**Hand-over after the visit to the university rover team**

They need one rover this year for a Mars-yard competition, and no series will follow. It is a rover prototype with a six-axis arm, a gripper and a sensor mast. It collects samples and works panel switches, while its operator sees only what its cameras send.

**Driving**
- Climb 25° of loose ground with the arm folded, and reach 0.7 m/s on the flat.
- Turn on the spot and drive straight sideways along a panel.
- Pass a 150 mm rock under the belly. With one wheel on such a rock, every wheel must stay on the ground.

**Arm**
- Handle 5 kg at 850 mm from the shoulder, on slopes up to 10°.
- Reach switches 1.2 m above the ground, and grip samples up to 80 mm across.
- Other teams' tools must fit, so the tool flange is ISO 9409-1-31.5-4-M5.
- A finger must stand 150 N.

**Size, supply, surroundings**
- Parked with wheels straight: at most 1.2 m long, 0.85 m wide and 1.3 m high. At most 60 kg, as two people lift it.
- It runs 1.5 hours on a 25.9 V lithium supply, which suits their chargers.
- Blown dust, gravel and a light shower.

**Safety**
- A marshal must be able to hit a stop button, which takes a 150 N push. After a stop, the rover must not roll away on its slope, nor the arm drop.

**Money and maker**
- The aim is €30,000 for parts and outside work.
- The maker is a prototype shop with machining, sheet metal, welding and several kinds of 3D printing. Its regular suppliers cover casting, moulding, forming, extrusion, gears, composites, circuit boards and standard drives.

**Design reasoning**

One rover and no series means no moulds, dies or castings. Every piece must come from a program and stock material, or from a catalogue. I size the wheel drives for the permitted 60 kg and estimate the rover itself at 48 kg.

**Four corners that stay on the ground**

One wheel on a 150 mm rock is the case that settles the chassis. A rigid frame would leave another wheel in the air. Springs with that much stroke would let the body sink whenever the arm reaches out. Six wheels would climb better, but add two corners with four more gearmotors to pay for. I choose two rockers joined by a differential. Over a wheelbase of 820 mm the rock tilts one rocker by 10.5°. The body takes half, so each rocker turns about 5° against it, and I allow 25°.

The differential is a bar under the floor, tied by two links to 60 mm levers on the rockers. Gears inside would take room that battery and boards need. Each rocker is a small milled bracket with laser-cut links and two carbon diagonals, so no metal piece has to span the wheelbase.

The arm's load sets the track. As the differential shares the body's pitch between the rockers, a wheel unloads once the weight passes a line from a rocker's pivot to midway between the front wheels. With a track of 516 mm and 5 kg at full reach I estimate that this happens on a slope of 8°, and the brief asks 10°. At 616 mm the line's distance from the rover's middle grows from 258 × 410 / 484 = 218 mm to 308 × 410 / 513 = 246. The weight lies about 54 mm ahead of the middle, so 24 mm of that count, and about 330 mm up: tan 8° + 24 / 330 = 0.21, or 12°.

**What a corner carries**

Sideways driving needs 90° of steering at all four corners; I allow 100°. A single 164 mm wide tyre beside its column would stand at least 113 mm off the steering axis. With an estimated 249 N on the worst corner and friction of 0.8, its drag would twist the column with 249 × 0.8 × 0.113 = 22.5 Nm. Two 82 mm tyres with the column between them balance that drag. They scrub when turned at a standstill, which asks 249 × 0.8 × 0.072 = 14.3 Nm. A 190:1 gearmotor and spur gears of 16, 20 and 35 teeth give 16 Nm.

Both tyres share one axle, so a corner needs one wheel motor. Motors in the rims would make eight. The gearmotor stands inside the hollow column and drives through 2:1 bevel gears. At 60 kg, on 25° with 15% rolling resistance, an axle needs 60 × 9.81 × (0.423 + 0.136) / 4 × 0.11 = 9.0 Nm; it has 11 Nm rated. At 72 rpm the 220 mm tyre runs at 0.83 m/s unloaded. Power-off brakes hold 14 Nm an axle, where the slope asks 6.8.

The wheel motor and its brake reach up through the lower steering bearing, so that one measures 40 × 52 mm. A skid with 249 × 0.8 = 199 N at the ground loads it with about 1.2 kN. The column is turned from 7075. Lip seals close axle, column and rocker.

Rims and airless tyres are sintered, since a mould for eight tyres is out of the question. The rims are PA12. The tyres are TPU of 88 Shore A, which the program lists as PA12, the shop's nearest grade. Their honeycomb is the rover's spring, and grip rests on the 2.5 mm tread ribs. Both are to be tested.

**Five kilograms at arm's length**

The upper arm is 450 mm. The grip lies 485 mm along the forearm and 74 mm beside the elbow, so reach is 450 + √(485² + 74²) = 941 mm. The offset lets the forearm fold beside the upper arm.

- **Shoulder:** the load gives 49 × 0.94 = 46 Nm. About 7 kg of arm centred near 0.47 m adds 32, so 78 Nm. A 15 Nm planetary gearhead with a 4:1 spur pair gives only 60. A flat 160:1 strain wave reducer with a frameless motor gives 130.
- **Elbow:** 24 Nm from the load and about 9 from the forearm, against 34 rated and 64 peak. It has almost no continuous margin.
- **Three wrist axes:** 49 × 0.115 = 5.6 Nm, or 6.3 with the hand, against 7.7. One actuator size serves all three, which saves money.
- **Slew:** level ground asks little, and a 10° slope about 14 Nm. Here the cheaper gearhead and 4:1 spur pair suffice; with a 60 W motor they give 30 Nm.

The links are bought carbon tubes. Milled clamps and laser-cut plates hold the upper one, and the forearm's is bonded onto a turned sleeve and into a milled socket. At 78 Nm the 35 × 30 mm upper tube sees 78,000 / 1,937 = 40 MPa. An 8 mm plate under the 3 mm deck carries the arm's moment out to screws beside the tub's walls.

A pin left standing in the tool flange would bar tools without the matching hole, so the pin that clocks the gripper is bonded into the gripper. The gripper's left- and right-hand screw moves each jaw 50 mm and locks itself. It lies open to dust, so each nut has a wiper at both ends. A 150 N push on a finger, 37 mm above the guide rods, makes 5.6 Nm. Shared by two 6 mm rods, that is at most 131 MPa in each. A sideways push is worse: it loads each rod with 5,550 / 38 = 146 N one way and 75 N the other, so √(146² + 75²) × 145 / 4 / 21.2 = 281 MPa. Even unhardened, shaft steel yields only at about 340.

**Body, mast and wiring**

The body is a tub of 2 mm 5052, laser-cut, bent and riveted to two end panels. A welded frame would still need skins. Flat plates are laser-cut, with bearing seats finished on the mill; round pieces are turned. Most covers, boxes and mast fittings are sintered in PA12, which lets walls, bosses and cable bridges be one piece.

Slots in the rear panel let the heat out. Bare, they would let in dust and rain, so a filter covers them under a printed hood that is open only at the bottom. Its mouth of 158 × 14 = 2,212 mm² is no smaller than the slots' 2,160. The deck needs a notch to pass the mast; a printed cover closes it from behind, and sealant fills the gap round the mast and the tub's upper corners.

The mast is a 30 mm carbon tube with a camera pod, lamp, radio and stop button. The button's roof overhangs its post by 16 mm: 150 × 16 / 168 = 14 MPa at the root. Even doubled by the sharp corner, that stays below the 45 MPa or so at which sintered PA12 breaks.

The pack holds 25.9 × 20 = 518 Wh, so the rover may average 345 W over 1.5 hours. Eight identical two-channel motor boards run every axis: one for each corner, one for the slew and three in a box that turns with the arm. Only two feeds, each with its bus, then cross the slew, through a slip ring. A stop opens the drives' contactor and lets the brakes fall in, while computer and encoders stay alive.

Cables run outside the links with a loop at each joint, and in a conduit along the forearm. Three plugs free a corner.

The shell comes first, then mast tube, windows, boards and battery. Rockers and bench-built corners follow. The body is wired while the tub is open; then come the deck with the slew, the cover behind the mast, and the arm from the shoulder outward. Each joint actuator is run on the bench and goes into its link whole. A hatch gives access to the battery.

**Against the brief**

- **One a year:** met; nothing needs tooling.
- **25° climb:** torque met, 11 Nm against 9.0. Grip on loose ground is to be tested.
- **0.7 m/s:** 0.83 unloaded; to be tested under load.
- **Turning on the spot, sideways driving:** met, ±100°.
- **150 mm rock:** met. The belly clears 192 mm and the rockers have travel to spare. With a radius of 110 mm, a wheel can mount such a rock only where it slopes. Between the twin tyres, however, the drive case hangs only 74 mm up. This stays open: a stone narrower than the 62 mm gap can strike it, so the case needs a skid plate, which isn't in the model yet.
- **5 kg at 850 mm:** met on level ground. With the upper arm level, the grip is 850 − 450 = 400 mm ahead of the elbow, which needs 33 × 400 / 491 = 27 Nm of its 34. At 941 mm it needs about 33, so the forearm must be weighed before the arm holds 5 kg there for long.
- **5 kg on a 10° slope:** met by calculation. With 5 kg at full reach the first wheel unloads at 12°, and I set the limit at 10°.
- **Switches at 1.2 m:** met, with the tool level and about 240 mm ahead of the wheels.
- **80 mm samples:** met, 100 mm; a round one is held near the pads' tips, as the screw lies below it.
- **Tool flange:** met. The pin comes off with the gripper, so the flange's face is clear and its pin hole free for other tools.
- **150 N on the stop button:** met by calculation. **150 N on a finger:** the guide rods bear it; the printed finger and carriage are to be tested.
- **Size:** met, 1,040 × 842 × 1,164 mm with the wheels straight.
- **60 kg:** met on the 48 kg estimate. The finished rover must be weighed.
- **25.9 V:** met. **1.5 hours:** to be tested.
- **Holding after a stop:** met for the arm. Its brakes hold 320 Nm at the shoulder, 80 at the elbow, 12 at each wrist axis and 37 at the slew, where 78, 33, 6.3 and 14 are asked. The wheels' brakes hold too, but whether the tyres slide on 25° is to be tested. The steering has no brake and can be pushed round.
- **Cameras for the operator:** met; five cameras and a radio link.
- **Dust and shower:** to be tested. The bearings of wheels, steering and arm are sealed, the gripper's screw has wipers, the rear slots a filter under a hood, and the notch behind the mast a cover. The test must show the heat inside, and whether dust comes in by the floor's six open drain holes.
- **€30,000:** not costed; the parts list must be priced before anything is ordered. Shared boards, one size of wrist actuator, one wheel motor per corner and no tooling serve it.

design.py (build123d, millimetres) builds the pieces and their assembly, and ends with product, the parts list, where each made piece names the folder of its shop programs. Its other words: bodies: what moves as one, the first standing still; joins: how the copies of a body hold; joints: a tree, each at 0 in the pose drawn; stops: copies that meet at the end of a range; loops: pins that close a linkage; couples: gears, screws, belts and cables; rolls: how it runs on the floor; order: each copy with the way it comes from, and how far; show: about six seconds of the product at work; along: threaded on before the wire is fixed; yearly: how many are made in a year; spec: the ratings, loads, sizes and flows of such a product; drives: what moves each axis; tools: tool points with their payload; harnesses: wires and cables with their ends, holds and runs, cut to length. Part 1 of 7:

FILE: design.py
"""Competition Mars rover: four steered twin-wheel corners on two rockers, a six-axis arm with a gripper, and a sensor mast."""
import math
from collections import defaultdict
from dataclasses import dataclass, replace

from build123d import *


# ---------------------------------------------------------------- sizes
# The front is -y, the rover's left is +x. Most names that end in _Z are heights above the floor.
TRACK, WHEELBASE = 616, 820
STEERED = {"front left": -16, "front right": -24, "rear left": 16, "rear right": 24}
STEER_RANGE, ROCKER_RANGE = 100, 25
SLEWED, LEAN, ROLLED, PITCHED = -95, 4, 25, 78  # J1 from the front, J2 from upright, J4, J5 from straight
SLEW_RANGE, SHOULDER_RANGE, ELBOW_RANGE, ROLL_RANGE, PITCH_RANGE = 170, (-40, 110), 175, 180, 100

# Standard parts
PITCH = {2: 0.4, 2.5: 0.45, 3: 0.5, 4: 0.7, 5: 0.8, 6: 1, 8: 1.25}
CLEAR = {2: 2.4, 2.5: 2.9, 3: 3.4, 4: 4.5, 5: 5.5, 6: 6.6, 8: 8.2}
CAP_HEAD = {2: 3.8, 2.5: 4.5, 3: 5.5, 4: 7, 5: 8.5, 6: 10, 8: 13}
BUTTON_HEAD = {3: 5.7, 4: 7.6, 5: 9.5, 6: 10.5, 8: 14}
NUT = {3: (5.5, 2.4, 4), 4: (7, 3.2, 5), 5: (8, 4.7, 6.2), 8: (13, 6.8, 9.2)}  # across flats, hexagon, height
CLINCH = {3: (4.2, 6.3, 1.5), 4: (5.4, 7.9, 2), 5: (6.4, 8.7, 2)}  # shank, body, height
INSERT_D, INSERT_L = 4, 4  # M3 heat-set insert
STANDOFF_D, STANDOFF_L = 4.2, 10  # M3 press-in standoff
BEARINGS = {"6002": (15, 32, 9), "6005": (25, 47, 12), "684": (4, 9, 4), "688": (8, 16, 5), "6800": (10, 19, 5), "6802": (15, 24, 5),
            "698": (8, 19, 6), "6801": (12, 21, 5), "6804": (20, 32, 7), "3804": (20, 32, 10), "6808": (40, 52, 7),
            "6812": (60, 78, 10), "32004": (20, 42, 15)}
WASHER_M8, THICK_WASHER_M8, SMALL_WASHER_M5, LARGE_WASHER_M5 = (8.4, 16, 1.6), (8.4, 23, 4), (5.3, 9, 1), (5.3, 15, 1.2)
THIN_NUT, SUNK_HEAD, SUNK_BELOW = {3: 1.5, 8: 4}, 2.24, 0.1  # heights; an ISO 10642 head in diameters, and how far it lies under the face
E_CLIPS = {8: (7, 14, 0.9), 10: (9, 18.5, 1.1), 15: (12, 23, 1.3)}  # DIN 6799 by shaft: groove, outside, thickness
GROMMETS = {"hand": (3.6, 12), "small": (7, 19), "deck": (11, 19), "large": (15, 19)}  # bore, panel hole; they are split, and plugs pass the bare hole
SOCKETS = {"USB-C": (9, 3.4, 7), "RJ45": (12, 11, 14), "Mini-Fit 2x2": (9.8, 9.8, 10), "XT90": (21.2, 10.2, 10.5),
           "JST PHD 2x4": (10.1, 5.2, 5), "JST PH 2": (6, 4.7, 5), "JST GH 3": (5.2, 4.4, 3.5), "JST GH 4": (6.4, 4.4, 3.2)}  # width, height, depth
CLIP_FOOT, BRIDGE_H = 3, 4
TIE_REACH, TIE_FOOT, TIE_H = 11, 2, 5  # a screw-on tie mount: from its screw to its bridge, foot, height
SLIP, BOND, PRINT_PLAY = 0.06, 0.1, 0.3  # play on the diameter: a pilot, a glued seat, a printed seat
TIGHT, DRIVEN, PRESS = 0.012, 0.03, 0.05  # interference: a bearing (N7) or a key in its seat; a pin in aluminium; a plain bush
BARB, BARB_W, BARB_ANGLES = 0.4, 5, (60, 180, 300)  # the barbs of a snap-on cover: what they catch, their width and places
CAP_WALL, ELBOW_COVER_WALL = 1.6, 1  # thin, so that the covers bend between their barbs


@dataclass(frozen=True)
class Gearmotor:
    """A planetary gearhead on a brushless motor."""
    d: float
    length: float
    pilot: float
    pcd: float
    bolt: float
    shaft: float
    shaft_l: float
    motor_l: float
    brake: tuple = ()  # diameter, length

    @property
    def motor_end(self):
        return self.length + self.motor_l


# Gearmotors of steering, wheels and slew
MOTOR_D, MOTOR_SOCKET = 32, 12  # the leads leave so far from the motor's end
STEER_DRIVE = Gearmotor(32, 48, 19, 26, 3, 8, 26, 48)
WHEEL_DRIVE = replace(STEER_DRIVE, motor_l=74, brake=(MOTOR_D, 14))
SLEW_DRIVE = Gearmotor(42, 58, 25, 35, 4, 10, 22, 48, (26, 14))
GEARHEAD_JOURNAL, GEARHEAD_THREAD = 8, 7  # the shaft is round so far from the face; depth of the face's threads
STEER_SHAFT_PLAY = 0.024  # f7, so that its outer bearing slides on
FLAT = 0.8  # depth of the flat on a driving shaft
READER, READER_PITCH = (10, 22, 7), 16  # read head of a ring encoder

# Wheels and their drive, from the middle of the axle
WHEEL_D, RIM_D, TYRE_W, TYRE_GAP = 220, 150, 82, 62
TREAD_RIBS, TREAD_H, TREAD_W, TREAD_WAVE, TYRE_SKIN = 44, 2.5, 7, 10, 3
TYRE_CELLS, CELL_WALL, TYRE_BEAD = 30, 2.2, 2.2
RIM_W, RIM_WALL, SPOKES, SPOKE_W, SPOKE_T, RIM_BOSS = 80, 2.5, 10, 5, 7, 38
SPOKE_RIB = (3.6, 22, 9)  # behind each spoke: width, depth at the boss and at the barrel
HUB_AF, HUB_X, HUB_L, HUB_KEYWAY, RIM_WEB = 24, 47, 54, 7.8, 4
RIM_SLEEVE_D, RIM_SLEEVE_FLANGE = 10, (20, 3)
HUB_WASHER = (12.05, 18, 1.2)  # spreads the wheel screw's 6 kN from the axle's narrow shoulder over the hub
AXLE_D, AXLE_END_D, WHEEL_KEY, BEVEL_KEY = 15, 12, (4, 20), (5, 14)  # keys DIN 6885: width, length
BEVEL_MODULE, BEVEL_TEETH, BEVEL_FACE, BEVEL_SEAT = 1.5, (18, 36), 9, 9
CASE_R, CASE_TOP, CASE_X = 36, 38, (-34, 30)
CASE_BORE, CASE_PCD, CASE_NECK, CASE_NECK_DEPTH, COVER_T = 58, 65, 36, 18, 4
PINION_BEARING_Z, HEAD_SINK = (30.5, 37.5), (6.2, 2.5)
SHIM, END_FLOAT, MESH_SHIM = (28, 31.8, 0.5), 0.05, 0.5  # picked at assembly, 0.3 to 0.7 thick, for the axle's end float and the bevel gears' mesh
AXLE_BEARING_X, AXLE_SEAL = (-27, 28), (15, 26, 6)
FLANGE_D, FLANGE_PCD, FLANGE_T, SPIGOT = 56, 47, 5, 2
CARRIER_TOP, MOTOR_PLATE_TOP = CASE_TOP + FLANGE_T, CASE_TOP + 2 * FLANGE_T

# Steering heads
COLUMN_D, COLUMN_COLLAR_Z, COLUMN_TOP_Z = 38, 258, 452
COLUMN_ROOM, COLUMN_BORE, COLUMN_TOP_D, COLUMN_NECK_Z = 33, 13, 20, 304
HEAD_D, HEAD_Z, HEAD_LIP, BOSS_D = 100, (268, 302), 4, 64
STEER_BEARING_Z, STEER_SEAL, STEER_NUT = (278, 330), (42, 52, 7), (25, 38, 7, 1.5)  # nut DIN 981: thread, outside, height, pitch
STEER_LOCK, NUT_BEVEL = (1.25, 5, 10.25), 3  # tab washer DIN 5406: thickness, width of its keyway, that keyway's floor from the axis
STEER_SHIM = (25.1, 30, 0.5)  # picked at assembly, so that the tight nut leaves the bearings free of play
CAP_Z, CAP_BORE, CAP_ROOF, CAP_SCREW_Z = (322, 358), 54, 6, 327
NECK_D, NECK_BORE, NECK_PCD, NECK_SCREWS, NECK_SCREW_Z = 36, 23, 29.5, (120, 240), 380
NECK_PILOT, NECK_BUSH = 1.5, (COLUMN_TOP_D + 0.2, NECK_BORE + PRESS, 10)
GEAR_PLATE_Z, GEAR_PLATE_T = 418, 8
STEER_MODULE, STEER_TEETH, STEER_GEAR_Z, STEER_FACE = 1.25, (16, 20, 35), 428, 10  # pinion, idler, column gear
IDLER_OFFSET = STEER_MODULE * sum(STEER_TEETH[1:]) / 2
MOTOR_OFFSET = IDLER_OFFSET + STEER_MODULE * sum(STEER_TEETH[:2]) / 2
GEAR_HUB, IDLER_PIN, IDLER_NEEDLES, IDLER_WASHER = (30, 8), (8, 26), (8.03, 12, 10), (8.2, 18, 2)
BRACE_Z, BRACE_T, BRACE_POSTS = 439, 5, [(-44, 18), (-44, -18)]
STEER_RING, STEER_READER_X = (COLUMN_TOP_D + SLIP, 42, 3), -27
HOOD_Z, HOOD_R, HOOD_END, HOOD_CORNER, HOOD_WALL = (390, 482), 26, 78, 12, 2
HOOD_SCREWS, HOOD_CABLE_Z, TONGUE_W, WHEEL_PLUG = [(-70, 18), (-70, -18)], 458, 26, (-44, 7, 454)
SHELF_T, SHELF_W, SHELF_SCREWS = 3, 42, [(-40, 15), (-40, -15)]
FORK_SEAT, FORK_ROOT, FORK_PIN, FORK_SCREW_Z = 30, 40, 58, (295, 313)

# Rockers and differential: (y, z) from the pivot
PIVOT_Z, LINK_T, FORK_W, KNUCKLE_R = 266, 12, 22, 12
UPPER_IN, LOWER_IN = (62, 20), (50, -34)
UPPER_OUT, LOWER_OUT = (WHEELBASE / 2 - FORK_PIN, 40), (WHEELBASE / 2 - FORK_PIN, -14)
FORK_NOTCH, FORK_WAIST = FORK_W + 0.1, (60, 14, -13)
BRACKET_R, KNUCKLE_ROOT, KNUCKLE_SLOT = 31, 37.5, LINK_T + 0.1
BRACKET_HOLLOWS, LEVER_STEP = ((24, -42, -9), (48, -6, -13), (36, 48, -22)), (-48, 10)  # the lever is set back below this height, so far
STRUT_TUBE, STRUT_BARREL, STRUT_EYE = (18, 14), (26, 150), (24, 42)  # outside and bore; diameter, and length from the pin
EYE_W, EYE_FLAT, EYE_FLOOR, STRUT_DOWEL_AT = 18, 14, 21, 66  # from the pin: to the end of the flats, to the bore's floor, to the cross dowel
STRUT_DOWEL, STRUT_FLATS = (6, 24), (23, 12)  # across the flats at the dowel, and their length
EYE_RUN_OUT = 0.5  # the eye's round runs out past the socket's side
ROCKER_HUB_D, ROCKER_HUB_Z, ROCKER_COLLAR, HUB_PRESS = 50, (-36, 24), (56, 4), 0.07
ROCKER_BEARINGS_Z, HUB_CAP = (-28, 12), (7, 1.5, 1)  # the cap's length and wall, and how far it lies in the bore
STUB_FLANGE, STUB_PCD, CROSS_TUBE, ROCKER_NUT = (68, 5), 56, (30, 2.5), (20, 32, 6, 1)
ROCKER_SEAL, ROCKER_LOCK = (26, 42, 7), (1, 4, 8.25)
LEVER, LINK_X, BAR_Y, BAR_T = 60, 276, 203, 12
BAR_R, BAR_END_W, BAR_CORNER, BAR_CHORD, BAR_WINDOWS, BAR_COLLAR = 26, 20, 3, 9, ((30, 85), (95, 150)), 24
BALL_D, BALL_W, ROD_END_L, LINK_ROD_START, LINK_ROD_D = 16, 12, 42, 26, 14  # M8 rod ends
BUFFER, BUFFER_X, KEEL_T, KEEL_NOSE, KEEL_SEAT = (20, 12), 150, 8, (0, 6), (12, 4)

# Body
BODY_W, BODY_L, FLOOR_Z, DECK_Z = 350, 550, 222, 400
SHEET, BEND_R, LIP, DECK_T = 2, 2, 20, 3
WALL_TOP_Z = DECK_Z - DECK_T
RIVET_Z, RIVET_X, LIP_HOLE = (250, 310, 370), (-110, 0, 110), 13
FRONT_WINDOW, FRONT_WINDOW_Z, WINDOW_CORNER = 152, (238, 376), 22
SIDE_WINDOW, SIDE_WINDOW_Z = (400, 150), (308, 378)
SIDE_PANE_SCREWS = [(s * y, z) for s in (-1, 1) for y, z in ((205, 384), (200, 335), (150, 310))]
FRONT_SCREWS, FRONT_PANE_SCREWS = [(-158, 382), (158, 382)], [(0, 234)]  # the first are fixings for a payload on the front panel
PANE_LAP, PANE_TOP_Z, FRONT_PANE_Z, PLUG_SLOT = 13, 391, 229, (14, 8.5)
# Tie mounts inside the side panes: wall, the bolt that each sits on, and up or down from it
TIE_MOUNTS = {"mast rear": ("left", (150, 310), 1), "mast middle": ("left", (22, 384), -1), "mast front": ("left", (-205, 384), -1),
              "supply rear": ("right", (-150, 310), -1), "supply middle": ("right", (22, 384), -1), "supply front": ("right", (150, 310), -1),
              "right camera": ("right", (205, 384), -1)}
SIDE_GROMMET = (64, 332)
VENT_FILTER, VENT_HOOD = (156, (315, 375), 5), (164, (305, 382), 22)  # over the rear panel's slots: width, from and to, depth
VENT_SCREWS = [(x, z) for x in (-89, 89) for z in (316, 374)]
CAMERA, CAMERA_Z, VISOR_Z, VISOR_DEPTH, VISOR_WALL = (68, 46, 28), 354, (328, 394), 38, 3
VISOR_SCREWS, VISOR_KNOB = [(-22, 384), (22, 384)], (25, 14, 7)  # knob on the roof: x, diameter, height
SWITCH_X, SWITCH_PLATE_W, SWITCH_PLATE_Z, MAIN_SWITCH_Z, BUTTON_Z, PANEL_HOLE = -135, 64, (232, 356), 328, 260, 22.3
SWITCH_SCREWS = [(SWITCH_X + x, z) for x in (-24, 24) for z in (239, 349)]
RAIL, RAIL_Y, BACKING_ROWS = (20, 12), (-235, 155), (-226, -163, -100)
RAIL_SCREWS = [(s * (BODY_W / 2 - LIP_HOLE), y) for s in (-1, 1) for y in (*BACKING_ROWS, 20, 140)]
DECK_SCREWS = [(x, s * (BODY_L / 2 - LIP_HOLE)) for s in (-1, 1) for x in (-80, 80)] + [(s * (BODY_W / 2 - LIP_HOLE), 212) for s in (-1, 1)]
HATCH, HATCH_Y = (250, 280), 62  # the opening
GASKET_T, GASKET_SQUEEZE, DRAINS = 1, 0.15, [(x, y) for x in (-163, 163) for y in (-245, -30, 215)]
HATCH_SCREWS = [(s * (HATCH[0] / 2 + 9), HATCH_Y + y) for s in (-1, 1) for y in (-120, 0, 120)]
MOTOR_BOARD, POWER_BOARD, BOARD_T, BOARD_INSET = (100, 46), (170, 70), 1.6, 4
CORNER_BOARD_AT, SLEW_BOARD_AT, POWER_BOARD_Y = (132, 90), (132, -198), -62
TRAY_W, TRAY_Y, TRAY_WINDOW, POWER_BOARD_POST = 180, (-251, -16), (140, (-155, -103)), (0, 4)
TRAY_SCREWS = [(x, y) for x in (-83, 83) for y in (-242, -104, -21)]
COMPUTER, COMPUTER_Y, EAR = (130, 80, 42), -205, 7  # EAR: from a unit's case to its screws
PORTS = {"bus": ("Mini-Fit 2x2", -48, 28), "radio": ("RJ45", 52, 26), "right": ("USB-C", -38, 0),
         "front": ("USB-C", -22, 0), "left": ("USB-C", 30, 26), "pod": ("USB-C", 54, 0), "boom": ("USB-C", 38, -4),
         "receiver": ("USB-C", 22, 0), "inertial": ("USB-C", 6, -4)}  # in the computer's top
BATTERY_SOCKET, TERMINAL_H = (-72, -30), 8
BATTERY, BATTERY_Y, STRAP_W, STRAP_FOOT = (200, 120, 80), 100, 80, 22
STRAP_LIP, BATTERY_PLAY, BATTERY_PAD = (40, 28), 1, (70, 100, 5)
STRAP_H = BATTERY[2] + 0.7 * BATTERY_PAD[2]  # squeezes the foam by 30%
STRAP_SCREWS = [(x, BATTERY_Y + s * (BATTERY[1] / 2 + 16)) for s in (-1, 1) for x in (-28, 28)]
CONTACTOR, CONTACTOR_AT, FUSE_BLOCK, FUSE_BLOCK_AT = (36, 36, 44), (-72, 182), (36, 30, 22), (-119, 178)  # under the hatch
BRAKE_RESISTOR, BRAKE_RESISTOR_AT = (24, 25, 8), (-34, -130)  # the floor is its heat sink
FLOOR_UNITS = {"Contactor": (CONTACTOR, CONTACTOR_AT, 0), "Fuse block": (FUSE_BLOCK, FUSE_BLOCK_AT, 90),
               "Brake resistor": (BRAKE_RESISTOR, BRAKE_RESISTOR_AT, 0)}  # size, place, turn

# Slew
ARM_Y, BASE_D, BASE_Z, BASE_FLANGE, BASE_PCD = -190, 104, (384, 424), (140, 6), 126
BASE_PILOT = 112  # its hole passes the slew gear, so the arm lifts off whole
BACKING_T, BACKING_Y, BACKING_WINDOW = 8, (-253, -88), (44, 95)
BACKING_SCREWS = [(s * x, y) for s in (-1, 1) for x, y in [(144, y) for y in BACKING_ROWS] + [(80, -244), (50, -98)]]
SLEW_BORE, SLEW_PCD, SLEW_COLLAR, TURRET_Z = 36, 48, 65, (428, 438)
SLEW_MODULE, SLEW_TEETH, SLEW_GEAR_Z, SLEW_FACE, BACKLASH = 1.5, (18, 72), 372, 10, 0.1
SLEW_CENTRES = SLEW_MODULE * sum(SLEW_TEETH) / 2
SLEW_PINION_TURN = 2 * 360 / SLEW_TEETH[0]  # its set screw looks out between two posts
SLEW_MOTOR_Z, SLEW_RING, SLEW_RING_DROP, SLEW_READER_Y = 358, (60, 76, 3), 3, 44
SLEW_POSTS = [(-36, SLEW_CENTRES), (36, SLEW_CENTRES), (0, SLEW_CENTRES + 27)]
SLEW_PLATE_T, SLEW_SHIM = 4, (60.1, 65, 0.5)  # the shim is picked at assembly to take up the bearings' play
LOCK_WASHER_M5 = (5.4, 9, 1.8)  # under the slew motor plate's screws, whose points then stay short of the deck
SLIP_RING, SLIP_RING_FLANGE, SLIP_RING_PCD, SLIP_RING_STEM = (25, 42), (44.5, 2.4), 35, (10, 16)  # diameters and lengths
SLIP_RING_DRUM = (14, 38)  # the rings, shut in the capsule
TURRET_SLOT, COWL_H, COWL_WALL, COWL_SCREWS = ((-44, -2), 18), 13, 2, [(-43, 16), (-43, -16)]  # slot: from and to, width

# Arm: x forward in the arm's plane, y to its left
SHOULDER_X, SHOULDER_Z, UPPER_ARM, FOREARM = 20, 496, 450, 370
ELBOW_OFFSET, ROLL_FACE = 74, -27  # the forearm's axis and the face of its reducer, from the elbow
UPPER_TUBE, FORE_TUBE, CONDUIT, CONDUIT_X = (35, 30), (38, 34), (14, 12), 30
CLAMP, CLAMP_SCREWS, CLAMP_GAP = (56, 23, 36), (45, 20), 1  # width, axis to back, height
CLAMP_FLUTES, CLAMP_FLUTE = (-12, 0, 12), (6, 1.5)  # width, depth
SHOULDER_CLAMPS, CABLE_CLAMP, ELBOW_CLAMP = (80, 126), 188, UPPER_ARM - 57
SHOULDER_PLATE_T, ARM_PLATE_T, ELBOW_PLATE_T, WRIST_PLATE_T = 12, 10, 8, 6
PLATE_FLUTES, PLATE_FLUTE = (-13.5, -4.5, 4.5, 13.5), (5, 30, 3)  # over each shoulder clamp: width, length, depth
DOME_D, DOME_Z, DOME_EDGE, DOME_WALL = 114, (-1, 19), 18, 2  # the shoulder's cover, from the reducer's output face
DOME_BLOCK, DOME_BLOCKS = (20, 14, 6), {(-12, -25): -25, (16, -10): 90}  # places and turns
SHOULDER_FOOT, SHOULDER_FOOT_SCREWS, FOOT_COUNTERBORE = 96, (-42, -28, 28, 42), (12, 4)
ROLL_BLOCK, ROLL_BLOCK_Z, ROLL_SCREWS = 62, (-31, 20), (50, 38)
SOCKET_Z, SOCKET_R, SOCKET_SCREWS = (47, 71), 24, (-14, 14)  # from the wrist centre
SOCKET_DEPTH, SOCKET_POCKET, SOCKET_STEP, CONDUIT_Z = 22, (26, 35), 22, 62
PITCH_FACE, HAND_FOOT, HAND_EAR = 36, (34, 7), 36
# The wrist's housing, from the pitch axis on the back of the wrist plate: x to the rear, y up the forearm
WRIST_DRUM, WRIST_DRUM_AT, WRIST_SHOULDERS = (66, 24), (14, 0), ((38, 55, 12), (-14, 60, 8))  # diameter and height; the upper corners
WRIST_HOUSING_H, WRIST_EDGE, WRIST_WALL, WRIST_HOUSING_SCREWS = 17, 5, 1.8, [(-10, 42), (8, 42)]
LEAD_WINDOW, OUTLET, OUTLET_AT = 42, (16, 24, 9), (31, 44)
GUIDE_Z, GUIDE_H, GUIDE_W = 262, 38, 36  # the conduit's clamp, from the wrist centre
GUIDE_LID, GUIDE_LID_SCREWS, CONDUIT_BUSH = ((12.5, 52), (-5, 19)), [(17, 13), (46, 13)], (8, CONDUIT[1], 8)
BOX, BOX_AT, BOX_TILT, BOX_WALL = (152, 130, 50), (-50, 42, 462), 14, 2
BOX_CROWNS = ((22, 98, 152), (106, 152, 142))  # from, to, height
BOX_LID_SCREWS = [(u, v) for u in (6, BOX[0] - 6) for v in (6, BOX[1] - 6)]
BOX_BOARDS = [(BOX[0] / 2 + k * 49, 65) for k in (-1, 0, 1)]
BOX_MOUNTS, BRACKET_T, BRACKET_X = [(27, 36), (76, 36), (51, 80)], 4, (-125, -50)
BRACKET_SCREWS, BRACKET_CLIP = [(-108, 22), (-62, 22)], (-106, 496)
BOX_PORTS = {"arm": (94, 33), "shoulder": (62, 35), "trunk": (34, 35)}  # in its floor, its front wall and its rear wall
LID_BRIDGES = [(30, 54), (126, 68)]
TURRET_CLIPS = [(-85, -9.5), (-126, -14)]

# Gripper: z along the tool from the face of the last reducer, x along the rail
TOOL_FLANGE, TOOL_PCD, TOOL_RECESS, TOOL_PIN = (40, 14), 31.5, (20, 6), (5, 12)  # ISO 9409-1-31.5-4-M5, recess and pin hole H7
TOOL_SEAT = 5  # under the heads of the reducer's screws, which lie below the recess
TOOL_CLOCK = 52.5  # from the reducer's x to the pin, so that the standard's holes miss the reducer's screws
JAW_TRAVEL, CARRIAGE_L, RAIL_WALL, RAIL_W, RAIL_Z = 50, 22, 12, 49, (28, 33, 56)
RAIL_HALF = JAW_TRAVEL + CARRIAGE_L + 0.5
SPINDLE_D, SPINDLE_LEAD, SPINDLE_Z, SPINDLE_NUT, GUIDE_ROD_D, GUIDE_ROD_Y = 10, 2, 46, (12, 16), 6, 19
SCREW_WIPER = (13, 2)  # let into both ends of each lead nut: diameter, width
RAIL_POINT = ((-36, 19), (-64, 28), (-85, 49))  # x and z along the back of the rail's curved point
RAIL_TAIL, RAIL_TAIL_W = ((36, 22), (60, 26), (100, 30)), 32  # and of its tail behind the motor
RAIL_RAMP, RAIL_NOSE_Z, RAIL_WINDOW, ROD_SEAT = (12, 7), 53, ((-62, -42), 20), 4  # the bed rises into the point: run and rise
GUARD_X, GUARD_Z, GUARD_T, GUARD_GAP = (-37, 29), (21, 55), 2, 0.6
FINGER_Z, PAD_T, PAD = (65, 97), 2, (12, 27)
FINGER_ROWS = ((0, 33, 28, 8), (12, 32, 27, 9), (23, 27, 23, 9), (32, 16, 16, 6))  # height, back, width, radius of the back's edges
FINGER_SCREWS, FINGER_SEAT, RAIL_END_SCREWS = [(11.5, 0), (27, 0)], 60, [(RAIL_HALF + RAIL_WALL / 2, y) for y in (-10, 10)]
GRIP_MOTOR, GRIP_MOTOR_PCD, GRIP_SHAFT = (22, 40), 30, 4
GRIPPER_BRIDGE = (60, 0, 25.9)
PROBE_AT, PROBE_Z, PROBE_D, PROBE_KNOB = (42, -30), (50, 81), 6, (10, 7)
PROBE_SEAT = 10  # so deep its stem is bonded into the frame

# Mast: x and y from its axis
MAST_AT, MAST_TUBE, MAST_Z = (143, 253), (30, 26), (275, 1030)
MAST_CLAMP, MAST_CLAMP_SCREWS, MAST_CLAMP_Z = (46, 20, 20), 38, (285, 345)
MAST_GROMMET, MAST_SLIT = (117, 243), 11  # the slit passes the laid harness
IMU_BOX, IMU_BOX_Z, IMU, IMU_SCREWS, IMU_BOX_HOLES = (46, 46, 72), 561, (4, 20, 20), (37, 36), [(-13, -6), (-13, -27)]
RADIO, RADIO_AT, RADIO_SCREW_Z, AERIAL_L, AERIAL_LEAN = (66, 34, 140), (20, 51, 790), (748, 832), 135, 17
SADDLE_Z, SADDLE_H, STOP_AT, STOP_ROOF = 764, 50, (10, 50, 877), 6
UPPER_SADDLE_Z, STOP_POST, SADDLE_SLOTS, BRACKET_SLOT = (802, 842), (28, 12), 36, ((25, 33), (790, 824))
MAST_BAND, MAST_BAND_Y = (4.6, 0.4), 22  # width and thickness; where it passes through the saddle
COLLAR_D, COLLAR_Z, BOOM_HUB_D, BOOM_Z = 40, (945, 1000), 40, (1008, 1044)
BOOM_EARS, BOOM_BOLT = (10, 28), (23.5, 1016)  # behind the hub
BOOM_ROWS = ((-126, 18, 1008, 1016), (-95, 20, 1006, 1017), (-64, 22, 1006, 1019), (-46, 24, 1007, 1024), (-30, 28, 1008, 1033),
             (-12, 31, 1009, 1041), (10, 31, 1012, 1043), (26, 28, 1022, 1043), (42, 27, 1028, 1043), (60, 26, 1030, 1043),
             (94, 24, 1031, 1042))  # x, width, underside, top
LAMP_D, LAMP_H, LAMP_RIBS, LAMP_PCD = 32, 120, 10, 18
BOOM_CAMERA_X, RECEIVER_X, RECEIVER = -110, 44, (20, 20, 16)
POD_X, POD_Z, POD_D, POD_DEPTH, POD_YAW, LENS_D, POD_SEAT_Z = 76, 981, 60, 44, 28, 28, 1028
POD_SCREWS, POD_CABLE = [(0, 23), (0, -23)], (5, 6)

# Electrics: the pins of a bus socket, and each branch's socket on the power board, its fuse and its amps with all its loads at their rating
BATTERY_VOLTS, BUS_NETS, COMPUTER_NETS = 25.9, ["+24V", "GND", "+24V_CONTROL", "CAN_H", "CAN_L", "ARMED"], ["+24V", "GND", "CAN_H", "CAN_L"]
BRANCHES = {"front left": ((68, 27), 10, 7), "front right": ((-68, 27), 10, 7), "rear left": ((50, 27), 10, 7), "rear right": ((-50, 27), 10, 7),
            "slew": ((68, -27), 5, 2.7), "shoulder": ((50, -27), 10, 7.7), "elbow": ((32, -27), 7.5, 3.8), "computer": ((-6, -27), 4, 2)}
# The power board's further sockets, with their pins
CONTROL_SOCKETS = {"mast": ["+24V_CONTROL", "RED", "AMBER", "GREEN", "+24V_CONTROL", "STOP"], "contactor": ["+24V_LOGIC", "ARMED", "COIL"],
                   "start": ["STOP", "ARMED"], "resistor": ["+24V_DUMP", "DUMP"]}


def axis_nets(channel):
    """The pins of a motor board's axis socket: Hall sensors and joint encoder in one row, phases and brake in the other."""
    nets = "HALL1 HALL2 HALL3 +5V GND ANGLE GND U V GND +5V BRAKE FEED W".split()
    return [net if net in ("+5V", "GND") else f"{net}_{channel}" for net in nets]


@dataclass(frozen=True)
class Actuator:
    """An arm joint: flat strain wave reducer, frameless motor, brake and encoder. Depths run back from the output face"""
    size: int
    ratio: int
    d: float
    length: float
    pcd: float
    bolt: float
    bolts: int
    output_d: float
    output_pcd: float
    output_bolt: float
    pilot: float
    spline: tuple  # diameter, width
    flange: float
    can_d: float
    stator: tuple  # outside, bore, length
    bearing: str
    brake: tuple  # diameter, length
    cap_d: float
    overall: float  # to the top of the cap
    plug: str  # on the stator's leads

    @property
    def shaft(self):
        return BEARINGS[self.bearing][0]

    @property
    def clip(self):
        return E_CLIPS[self.shaft]

    @property
    def can_hole(self):
        return self.can_d + 0.6

    @property
    def bolt_seat(self):
        return self.bolt + 2

    @property
    def mount(self):
        return self.length + self.flange

    @property
    def stator_at(self):
        return self.length + BEARINGS[self.bearing][2] + 0.5

    @property
    def shield_at(self):
        return self.stator_at + self.stator[2] + 1

    @property
    def lead_at(self):
        return self.shield_at - (END_TURNS + 1) / 2

    @property
    def can_end(self):
        return self.shield_at + SHIELD_T

    @property
    def encoder_at(self):
        return self.can_end + self.brake[1]


SHIELD_T, CAN_PILOT, END_TURNS, LEAD_BUSH, BRAKE_SEAT, BRAKE_FOOT = 6, 1.2, 3, (4, 6.5, 2), 7, 2.5
ROTOR_END_ROOM = 0.3  # between a rotor shaft's shoulder and its rear bearing, so the front bearing alone locates it
SENSE_ROD_D, ENCODER, ENCODER_EAR, ENCODER_MOUTH = 3, (22, 6), 2, 20
SENSE_RECESS, SENSE_ENDS = (10, -1), (3, 1.5)  # the nut's recess and its floor; how far the rod passes the brake and the output face
SENSE_THREAD, SENSE_ROD_THREAD = 6, 10  # lengths, in the output flange and on the rod
ENCODER_HOLES, CAN_SCREW, CAN_COUNTERBORE = [(0, -14.5), (0, 14.5)], (2, 8), (4.3, 2.2)
SHOULDER = Actuator(32, 160, 112, 43, 103, 4, 8, 74, 57, 6, 24, (81, 10), 5, 76, (70, 42, 30), "6802", (56, 20), 64, 122, "Micro-Fit 2x4")
ELBOW = Actuator(20, 160, 70, 30, 63, 3, 6, 44, 34, 5, 20, (50, 7), 4, 55, (50, 30, 24), "6800", (39, 14), 45, 97, "Micro-Fit 2x4")
WRIST = Actuator(14, 100, 55, 25, 49, 3, 6, 31, 25, 3, 14, (35, 5), 4, 43, (38, 23, 16), "688", (38, 11), 43, 72.5, "DF11 2x4")
ACTUATORS = {"Shoulder": SHOULDER, "Elbow": ELBOW, "Wrist": WRIST}
ELBOW_FACE = CLAMP[1] - ELBOW.mount
FOREARM_Y = ELBOW_FACE + ROLL_BLOCK / 2
TOOL_FACE = WRIST_PLATE_T / 2 + WRIST.mount
AXLE_Z = WHEEL_D / 2
DRIVE_FACE = MOTOR_PLATE_TOP + SPIGOT
BAR_Z, BAR_END = PIVOT_Z - LEVER, LINK_X - BALL_W / 2 - WASHER_M8[2]
GEAR_PLATE_TOP, NECK_Z = GEAR_PLATE_Z + GEAR_PLATE_T, (CAP_Z[1] - NECK_PILOT, GEAR_PLATE_Z + NECK_PILOT)
PINION_SHOULDER_Z = PINION_BEARING_Z[1] + BEARINGS["6804"][2]

# ---------------------------------------------------------------- modelling helpers
X, Y, Z = Vector(1, 0, 0), Vector(0, 1, 0), Vector(0, 0, 1)
CENTRE = [(0, 0)]
ON, UNDER = (Align.CENTER, Align.CENTER, Align.MIN), (Align.CENTER, Align.CENTER, Align.MAX)


def polar(r, degrees):
    return r * math.cos(math.radians(degrees)), r * math.sin(math.radians(degrees))


def circle_of(pcd, count, start=0, centre=(0, 0)):
    points = [polar(pcd / 2, start + 360 * k / count) for k in range(count)]
    return [(centre[0] + x, centre[1] + y) for x, y in points]


def corners_of(width, height, centre=(0, 0)):
    return [(centre[0] + i * width / 2, centre[1] + j * height / 2) for i in (-1, 1) for j in (-1, 1)]


def facing(way, x=0, y=0, z=0, across=None):
    """The plane through a point that looks along way; an upright one has its y upward."""
    way = Vector(way)
    if across is None:
        across = X if abs(way.Z) > 0.99 else Z.cross(way)
    return Plane((x, y, z), x_dir=across, z_dir=way)


def top(z):
    return facing(Z, z=z)


def radial(r, degrees, z):
    return facing(polar(1, degrees), *polar(r, degrees), z)


def spots(plane, points, flip=False):
    """Places on a plane, looking out of it, or into it if flipped."""
    return [plane.location * Pos(*point) * Rot(180 * flip, 0, 0) for point in points]


def drill(plane, points, d, depth, flip=False):
    with Locations(*spots(plane, points, flip)):
        Cylinder(d / 2, depth, align=UNDER, mode=Mode.SUBTRACT)


def tap(plane, points, m, depth, flip=False):
    """Blind threads, drilled three pitches deeper."""
    drill(plane, points, m, depth, flip)
    drill(plane, points, m - PITCH[m], depth + 3 * PITCH[m], flip)


def countersink_d(m):
    return SUNK_HEAD * m + 2 * SUNK_BELOW


def countersink(plane, points, m, depth):
    drill(plane, points, CLEAR[m], depth)
    with Locations(*spots(plane, points)):
        Cone(CLEAR[m] / 2, countersink_d(m) / 2, (countersink_d(m) - CLEAR[m]) / 2, align=UNDER, mode=Mode.SUBTRACT)


def cut_keyseat(size, floor, z):
    """A slot of that width and length along a shaft's +x side, down to floor from the axis."""
    width, length = size
    extrude(radial(floor, 0, z) * lobes(*[(0, y, width / 2) for y in both(length - width)]), width, mode=Mode.SUBTRACT)


def boss(plane, points, d, height):
    with Locations(*spots(plane, points)):
        Cylinder(d / 2, height, align=ON)


def block(xs, ys, zs, mode=Mode.ADD):
    with Locations((sum(xs) / 2, sum(ys) / 2, sum(zs) / 2)):
        Box(abs(xs[1] - xs[0]), abs(ys[1] - ys[0]), abs(zs[1] - zs[0]), mode=mode)


def both(size, middle=0):
    return middle - size / 2, middle + size / 2


def outline(points):
    with BuildSketch() as sketch:
        with BuildLine():
            Polyline(*points, close=True)
        make_face()
    face = sketch.face()
    return face if face.normal_at().Z > 0 else -face


def half_section(start, outside, inside=0, edge=0.5):
    """Half the section of a turned piece from z = start up: steps are (diameter, up to z); inside may be one bore. Edges are chamfered."""
    def side(steps):
        levels = [start] + [z for _, z in steps]
        return [(d / 2, z) for k, (d, _) in enumerate(steps) for z in levels[k:k + 2]]

    inside = inside if isinstance(inside, list) else [(inside, outside[-1][1])]
    corners, points = [Vector(p) for p in side(outside) + side(inside)[::-1]], []
    for before, here, after in zip(corners[-1:] + corners, corners, corners[1:] + corners[:1]):
        come, go = here - before, after - here
        size = min(edge, round(0.3 * min(come.length, go.length), 1))
        convex = come.cross(go).Z > 0 and here.X > 0 and size > 0
        points += [here - come.normalized() * size, here + go.normalized() * size] if convex else [here]
    return Plane.XZ * outline(points)


def lobes(*circles):
    """The outline that a band takes anticlockwise round circles (x, y, r); a negative r is a hollow."""
    def normal(a, b):
        return math.degrees(math.atan2(b[1] - a[1], b[0] - a[0]) - math.acos((a[2] - b[2]) / math.dist(a[:2], b[:2])))

    def on(circle, angle):
        return Vector(circle[:2]) + Vector(polar(circle[2], angle))

    with BuildSketch() as sketch:
        with BuildLine():
            for before, here, after in zip(circles[-1:] + circles, circles, circles[1:] + circles[:1]):
                come, go = normal(before, here), normal(here, after)
                sweep_angle = (go - come) % 360 - (360 if here[2] < 0 else 0)
                ThreePointArc(on(here, come), on(here, come + sweep_angle / 2), on(here, go))
                Line(on(here, go), on(after, go))
        make_face()
    return sketch.face()


def rounded(xs, ys, r):
    return lobes((xs[1] - r, ys[0] + r, r), (xs[1] - r, ys[1] - r, r), (xs[0] + r, ys[1] - r, r), (xs[0] + r, ys[0] + r, r))


def flatted(d):
    """A shaft's section with its flat toward +x."""
    with BuildSketch() as sketch:
        Circle(d / 2)
        with Locations((d - FLAT, 0)):
            Rectangle(d, d, mode=Mode.SUBTRACT)
    return sketch.face()


def hexagon(across_flats):
    return outline(circle_of(across_flats / math.cos(math.pi / 6), 6))


def cell(corners, wall):
    """A lattice window between ribs whose middle lines join corners (radius, degrees)."""
    with BuildSketch() as sketch:
        add(outline([polar(*corner) for corner in corners]))
        offset(amount=-wall / 2, kind=Kind.INTERSECTION)
    return sketch.face()


def spur_outline(module, teeth):
    """Involute teeth of 20 degrees, one of them on +x."""
    pitch_r, pressure = module * teeth / 2, math.radians(20)
    base_r, root_r, tip_r = pitch_r * math.cos(pressure), pitch_r - 1.25 * module, pitch_r + module

    def half_angle(r):
        roll = math.acos(min(base_r / r, 1))
        return math.degrees((math.pi * module / 2 - BACKLASH) / (2 * pitch_r) + math.tan(pressure) - pressure - math.tan(roll) + roll)

    radii = (max(base_r, root_r), pitch_r, tip_r)
    with BuildSketch() as sketch:
        with BuildLine():
            for k in range(teeth):
                middle = 360 * k / teeth
                for side in (-1, 1):
                    ThreePointArc(*[polar(r, middle + side * half_angle(r)) for r in radii])
                    if root_r < base_r:
                        Line(*[polar(r, middle + side * half_angle(r)) for r in (root_r, base_r)])
                Line(polar(tip_r, middle - half_angle(tip_r)), polar(tip_r, middle + half_angle(tip_r)))
                Line(polar(root_r, middle + half_angle(root_r)), polar(root_r, middle + 360 / teeth - half_angle(root_r)))
        make_face()
    return sketch.face()


def make_sleeve(bore, outside, length, edge=0):
    with BuildPart() as part:
        revolve(half_section(0, [(outside, length)], bore, edge), Axis.Z)
    return part.part


def bearing_seat(number):
    """Diameter and depth."""
    _, outside, width = BEARINGS[number]
    return outside - TIGHT, width


def board_holes(size, centre=(0, 0)):
    """At the corners; the power board has a post under its middle too."""
    middle = [(centre[0] + POWER_BOARD_POST[0], centre[1] + POWER_BOARD_POST[1])] * (size == POWER_BOARD)
    return corners_of(size[0] - 2 * BOARD_INSET, size[1] - 2 * BOARD_INSET, centre) + middle


def gearhead_holes(unit, centre=(0, 0)):
    return circle_of(unit.pcd, 4, 45, centre)


def ring_holes(unit):
    return circle_of(unit.pcd, unit.bolts, 180 / unit.bolts)


def output_holes(unit, count=6):
    """The six threads of a reducer's output, or the four of them that lie off its y axis."""
    return [p for p in circle_of(unit.output_pcd, 6, 30) if count == 6 or abs(p[0]) > 1]


def pair(pitch, centre=(0, 0)):
    return [(x, centre[1]) for x in both(pitch, centre[0])]


def cut_socket(plane, kind):
    width, height, depth = SOCKETS[kind]
    with Locations(plane.offset(-depth)):
        Box(width, height, depth, align=ON, mode=Mode.SUBTRACT)
        Box(width - 2.4, 0.7, depth - 1, align=ON)  # the contacts


# ---------------------------------------------------------------- standard parts
def make_cap_screw(m, length):
    with BuildPart() as part:
        revolve(half_section(-length, [(m, 0), (CAP_HEAD[m], m)], edge=0), Axis.Z)
        extrude(top(m) * hexagon(0.8 * m), -0.55 * m, mode=Mode.SUBTRACT)
    return part.part


def make_button_screw(m, length):
    r, h = BUTTON_HEAD[m] / 2, 0.55 * m
    with BuildPart() as part:
        revolve(Plane.XZ * outline([(0, -length), (m / 2, -length), (m / 2, 0), (r, 0), (0.92 * r, 0.4 * h), (0.48 * r, h), (0, h)]), Axis.Z)
        extrude(top(h) * hexagon(0.62 * m), -0.6 * h, mode=Mode.SUBTRACT)
    return part.part


def make_countersunk_screw(m, length):
    r = SUNK_HEAD * m / 2
    with BuildPart() as part:
        revolve(Plane.XZ * outline([(0, -length), (m / 2, -length), (m / 2, m / 2 - r), (r, 0), (0, 0)]), Axis.Z)
        extrude(hexagon(0.65 * m), -0.4 * m, mode=Mode.SUBTRACT)
    return part.part


def make_set_screw(m, length):
    with BuildPart() as part:
        Cylinder(m / 2, length, align=UNDER)
        extrude(hexagon(m / 2), -m / 2, mode=Mode.SUBTRACT)
    return part.part


def make_lock_nut(m):
    flats, body, height = NUT[m]
    with BuildPart() as part:
        extrude(hexagon(flats), body)
        Cylinder(0.44 * flats, height, align=ON)
        Hole(m / 2)
    return part.part


def make_thin_nut(m):
    with BuildPart() as part:
        extrude(hexagon(NUT[m][0]), THIN_NUT[m])
        Hole(m / 2)
    return part.part


def make_e_clip(groove, outside, thickness):
    with BuildPart() as part:
        add(make_sleeve(groove, outside, thickness))
        block((0, outside), both(0.85 * groove), (0, thickness), Mode.SUBTRACT)
    return part.part


def make_clinch_nut(m):
    shank, body, height = CLINCH[m]
    with BuildPart() as part:
        revolve(half_section(-0.9, [(shank, 0), (body, height)], m, 0), Axis.Z)
    return part.part


def make_insert():
    with BuildPart() as part:
        revolve(half_section(-INSERT_L, [(INSERT_D, 0)], 3, 0), Axis.Z)
    return part.part


def make_rivet():
    grip = 2 * SHEET
    head = [(2, 0), (3.5, 0), (2.9, 1.2), (1.6, 2.1), (0, 2.4)]
    with BuildPart() as part:
        revolve(Plane.XZ * outline(head + [(r, -grip - z) for r, z in head[::-1]]), Axis.Z)
    return part.part


def make_shaft_nut(nut, lock):
    (thread, outside, height, _), slot = nut, lock[1]
    r, rise = outside / 2, NUT_BEVEL * math.tan(math.radians(30))
    with BuildPart() as part:
        revolve(Plane.XZ * outline([(thread / 2, 0), (r - NUT_BEVEL, 0), (r, rise), (r, height), (thread / 2, height)]), Axis.Z)
        with PolarLocations(r, 4):
            Box(4, slot, 2 * height, mode=Mode.SUBTRACT)
    return part.part


def make_tab_washer(nut, lock):
    """Its inner tab lies in the shaft's keyway; of its 13 teeth, the one toward +x is bent into a slot of the nut."""
    (thread, outside, height, _), (t, keyway, floor) = nut, lock
    bore, face, slot, tip, tab = thread / 2 + 0.05, outside / 2 - NUT_BEVEL, outside / 2 - 1.9, outside / 2 + 2, keyway - 0.2
    rise = (tip - face) * math.tan(math.radians(25))
    with BuildPart() as tooth:
        extrude(Plane.XZ * outline([(face - 1, 0), (face, 0), (tip, rise), (tip, rise + t), (face, t), (face - 1, t)]), tab / 2, both=True)
    with BuildPart() as part:
        add(make_sleeve(2 * bore, 2 * face, t))
        with PolarLocations(0, 12, 360 / 13, 360 * 12 / 13):
            add(tooth.part)
        bent = [(face - 1, 0), (face, 0), (slot + t, t), (slot + t, height - 2), (slot, height - 2), (slot, t), (face - 1, t)]
        extrude(Plane.XZ * outline(bent), tab / 2, both=True)
        block((floor + 0.25, face - 1), both(tab), (0, t))
    return part.part


def lock_keyway(lock, seat):
    """From under the bearing whose face lies at z = seat, out through the thread's end: width and length, floor, middle."""
    return (lock[1], 16), lock[2], seat + 5


def race_d(number):
    bore, outside, _ = BEARINGS[number]
    return bore + 0.32 * (outside - bore)


def make_inner_ring(number):
    return make_sleeve(BEARINGS[number][0], race_d(number), BEARINGS[number][2], 0.3)


def make_outer_ring(number):
    return make_sleeve(race_d(number) + 0.5, *BEARINGS[number][1:], 0.3)


def make_lip_seal(bore, outside, width):
    r, rim = bore / 2, outside / 2
    with BuildPart() as part:
        revolve(Plane.XZ * outline([(r + 1, 0), (rim, 0), (rim, width), (rim - 1.5, width), (rim - 1.5, 1.5), (r + 2.2, 1.5),
                                    (r + 1.5, width - 1), (r, width - 1), (r, width - 2)]), Axis.Z)
    return part.part


def make_key(width, length):
    with BuildPart() as part:
        with BuildSketch():
            SlotOverall(length, width, rotation=90)
        extrude(amount=width)
    return part.part


def make_grommet(size, panel=SHEET):
    bore, hole = GROMMETS[size]
    with BuildPart() as part:
        revolve(half_section(-panel - 1.5, [(hole + 1.6, -panel), (hole, 0), (hole + 4, 2)], bore), Axis.Z)
    return part.part


def make_lead_bush():
    """Split, so it closes round the leads once the actuator sits in its link."""
    bore, hole, length = LEAD_BUSH
    with BuildPart() as part:
        revolve(half_section(-length, [(hole, 0), (hole + 2, 1.5)], bore, 0.3), Axis.Z)
    return part.part


def make_rod_end():
    with BuildPart() as part:
        Cylinder(12, 9)
        boss(facing(X, 10), CENTRE, 8, ROD_END_L - 10)
        Sphere(BALL_D / 2 + 0.03, mode=Mode.SUBTRACT)
    return part.part


def make_rod_end_ball():
    with BuildPart() as part:
        Sphere(BALL_D / 2)
        Box(BALL_D + 2, BALL_D + 2, BALL_W, mode=Mode.INTERSECT)
        Hole(4.03)
    return part.part


def make_buffer():
    return make_sleeve(CLEAR[8], *BUFFER)


# ---------------------------------------------------------------- bought drive parts
def make_gearhead(unit):
    inside = [(0, -14), (unit.shaft + 0.1, SPIGOT - 0.5), (unit.pilot - 5, SPIGOT)]
    with BuildPart() as part:
        revolve(half_section(-unit.length, [(unit.d, 0), (unit.pilot - SLIP, SPIGOT)], inside), Axis.Z)
        drill(top(0), gearhead_holes(unit), unit.bolt, GEARHEAD_THREAD)
    return part.part


def make_motor(unit):
    with BuildPart() as part:
        revolve(half_section(-unit.motor_end, [(MOTOR_D, -unit.length)]), Axis.Z)
        if unit.brake:
            boss(facing(-Z, z=-unit.motor_end), CENTRE, *unit.brake)
    return part.part


def make_steering_motor():
    with BuildPart() as part:
        add(make_motor(STEER_DRIVE))
        cut_socket(radial(MOTOR_D / 2, 0, MOTOR_SOCKET - STEER_DRIVE.motor_end), "JST PHD 2x4")
    return part.part


def make_gearhead_shaft(unit):
    d = unit.shaft - STEER_SHAFT_PLAY * (unit is STEER_DRIVE)
    with BuildPart() as part:
        revolve(half_section(-13.9, [(d, GEARHEAD_JOURNAL)], edge=0), Axis.Z)
        extrude(flatted(d), unit.shaft_l)
    return part.part

def add_bevel_teeth(teeth, mate, back, phase):
    """A straight bevel gear's cone and teeth, with the apex at the origin and the back at z = back."""
    m, cone = BEVEL_MODULE, math.atan2(teeth, mate)
    reach = m * math.hypot(teeth, mate) / 2
    along, out = Vector(math.sin(cone), 0, math.cos(cone)), Vector(math.cos(cone), 0, -math.sin(cone))
    virtual_r, toe, pressure = reach * math.tan(cone), 1 - BEVEL_FACE / reach, math.radians(20)

    def flank(height, side):
        r = virtual_r + height
        roll = math.acos(min(virtual_r * math.cos(pressure) / r, 1))
        angle = (math.pi * m / 2 - BACKLASH) / (2 * virtual_r) + math.tan(pressure) - pressure - math.tan(roll) + roll
        return along * reach + out * (r * math.cos(angle) - virtual_r) + Y * (side * r * math.sin(angle))

    heights = (-1.6 * m, -0.5 * m, 0.25 * m, m)
    heel = [flank(h, -1) for h in heights] + [flank(h, 1) for h in heights[::-1]]
    root = along * reach - out * 1.25 * m
    big, small = root * 1.01, root * (toe - 0.01)
    revolve(Plane.XZ * outline([(0, small.Z), (small.X, small.Z), (big.X, big.Z), (big.X - 1, back), (0, back)]), Axis.Z)
    tooth = loft([Face(Wire.make_polygon([p * share for p in heel])) for share in (1, toe)], ruled=True, mode=Mode.PRIVATE)
    with PolarLocations(0, teeth, phase):
        add(tooth)


def make_bevel_pinion():
    (bore, _, width), (low, high) = BEARINGS["6804"], PINION_BEARING_Z
    with BuildPart() as part:
        add_bevel_teeth(*BEVEL_TEETH, low - 1, 0)
        revolve(half_section(low - 1, [(bore + 2, low), (bore + TIGHT, high + width)], edge=0), Axis.Z)
        extrude(flatted(WHEEL_DRIVE.shaft + 0.04), DRIVE_FACE, mode=Mode.SUBTRACT)
        drill(top(DRIVE_FACE), CENTRE, WHEEL_DRIVE.shaft + 0.04, GEARHEAD_JOURNAL + 0.5)
    return part.part


def make_bevel_wheel():
    end = AXLE_BEARING_X[1]
    with BuildPart() as part:
        add_bevel_teeth(*BEVEL_TEETH[::-1], 18, 180 / BEVEL_TEETH[1])
        revolve(half_section(BEVEL_SEAT, [(26, end - 1.5), (20.4, end)], edge=0), Axis.Z)
        Hole(AXLE_D / 2)
        block((0, AXLE_D / 2 + 2.2), both(BEVEL_KEY[0]), (0, end), Mode.SUBTRACT)
    return part.part


def make_steering_pinion():
    """Stands between a bearing in the gear plate and one in the brace."""
    journal, brace = BEARINGS["6801"][0], BRACE_Z - STEER_GEAR_Z
    with BuildPart() as part:
        extrude(spur_outline(STEER_MODULE, STEER_TEETH[0]), STEER_FACE)
        revolve(half_section(GEAR_PLATE_TOP - STEER_GEAR_Z, [(journal - 1, 0), (journal + 2, brace), (journal, brace + BRACE_T)], edge=0.3), Axis.Z)
        extrude(flatted(STEER_DRIVE.shaft + 0.04), STEER_DRIVE.shaft_l, both=True, mode=Mode.SUBTRACT)
    return part.part


def make_steering_idler():
    with BuildPart() as part:
        extrude(spur_outline(STEER_MODULE, STEER_TEETH[1]), STEER_FACE)
        Hole((IDLER_NEEDLES[1] - TIGHT) / 2)
    return part.part


GEAR_SCREW = radial(GEAR_HUB[0] / 2, 0, STEER_FACE + GEAR_HUB[1] / 2)


def make_column_gear():
    with BuildPart() as part:
        extrude(spur_outline(STEER_MODULE, STEER_TEETH[2]), STEER_FACE)
        boss(top(STEER_FACE), CENTRE, *GEAR_HUB)
        extrude(flatted(COLUMN_TOP_D + 0.04), STEER_FACE + GEAR_HUB[1], mode=Mode.SUBTRACT)
        drill(GEAR_SCREW, CENTRE, 4, 8)
    return part.part


def make_read_head():
    with BuildPart() as part:
        Box(READER[1], READER[0], READER[2], align=ON)
        drill(top(READER[2]), pair(READER_PITCH), CLEAR[3], READER[2])
    return part.part


def make_steering_read_head():
    with BuildPart() as part:
        add(make_read_head())
        cut_socket(top(READER[2]), "JST GH 3")
    return part.part


def output_depth(unit):
    return round(0.42 * unit.length)


def make_reducer_ring(unit):
    """Circular spline and outer race of the crossed roller bearing."""
    d, width = unit.spline
    inside = [(d + 6, 1.5 - unit.length), (d + 0.2, width + 2 - unit.length), (d + 2, -output_depth(unit)), (unit.output_d + 0.1, -1)]
    with BuildPart() as part:
        revolve(half_section(-unit.length, [(unit.d, -unit.bolt_seat), (unit.pcd - CAP_HEAD[unit.bolt] - 1, -1)], inside, 0.3), Axis.Z)
        drill(top(-unit.bolt_seat), ring_holes(unit), CLEAR[unit.bolt], unit.length)
        drill(top(-unit.length), pair(unit.pcd), *CAN_SCREW, flip=True)
    return part.part


def make_flexspline(unit):
    """Output flange with the flexspline's cup."""
    d, depth = unit.spline[0], output_depth(unit) + 0.1
    outside = [(d, -depth), (unit.output_d, 0), (unit.pilot - SLIP, SPIGOT)]
    recess, floor = SENSE_RECESS
    inside = [(d - 1.2, -depth - 1.5), (SENSE_ROD_D + 0.05, floor - SENSE_THREAD), (SENSE_ROD_D, floor), (recess, SPIGOT)]
    with BuildPart() as part:
        revolve(half_section(2 - unit.length, outside, inside, 0.3), Axis.Z)
        drill(top(0), output_holes(unit), unit.output_bolt, depth - 1)
    return part.part


def make_wave_generator(unit):
    d, width = unit.spline
    with BuildPart() as part:
        boss(top(2 - unit.length), CENTRE, d - 1.4, width)
        extrude(flatted(unit.shaft + 0.02), -unit.length, mode=Mode.SUBTRACT)
    return part.part


def make_stator(unit):
    """The stack between its potted end turns; the leads leave the rear ones."""
    outside, bore, length = unit.stator
    levels = END_TURNS, length - END_TURNS, length
    with BuildPart() as part:
        revolve(half_section(0, list(zip((outside - 4, outside, outside - 4), levels)), list(zip((bore + 3, bore, bore + 3), levels))), Axis.Z)
        with PolarLocations(bore / 2, 12):
            Box(2.4, 1.5, length, align=ON, mode=Mode.SUBTRACT)
    return part.part


def make_rotor(unit):
    return make_sleeve(unit.shaft + 2.04, unit.stator[1] - 1, unit.stator[2] - 6)


def brake_holes(unit):
    return circle_of(unit.brake[0] - 7, 2, 45)


def make_brake(unit):
    d, length = unit.brake
    with BuildPart() as part:
        outside = [(d - 2 * BARB - PRINT_PLAY, BRAKE_FOOT), (d, length)]
        revolve(half_section(0, outside, [(unit.shaft + 2, 1.9), (d - 15, 6.1), (unit.shaft + 2, length)]), Axis.Z)
        drill(top(length), brake_holes(unit), CLEAR[3], length)
        drill(top(length), brake_holes(unit), 5.8, length - BRAKE_SEAT)
        drill(top(length), ENCODER_HOLES, 3, 7)
        cut_socket(radial(d / 2, 0, length - 4), "JST PH 2")
    return part.part


def make_brake_disc(unit):
    with BuildPart() as part:
        boss(top(2), CENTRE, unit.brake[0] - 16, 4)
        extrude(flatted(unit.shaft + 0.02), 6, mode=Mode.SUBTRACT)
    return part.part


def make_joint_encoder():
    d, height = ENCODER
    with BuildPart() as part:
        extrude(lobes(*[(x, y, 3.5) for x, y in ENCODER_HOLES]), ENCODER_EAR)
        Cylinder(d / 2, height, align=ON)
        block((0, ENCODER_MOUTH), both(8), (0, height))
        drill(top(0), CENTRE, 12, 4, flip=True)
        cut_socket(radial(ENCODER_MOUTH, 0, height / 2), "JST GH 3")
        drill(top(ENCODER_EAR), ENCODER_HOLES, CLEAR[3], ENCODER_EAR)
    return part.part
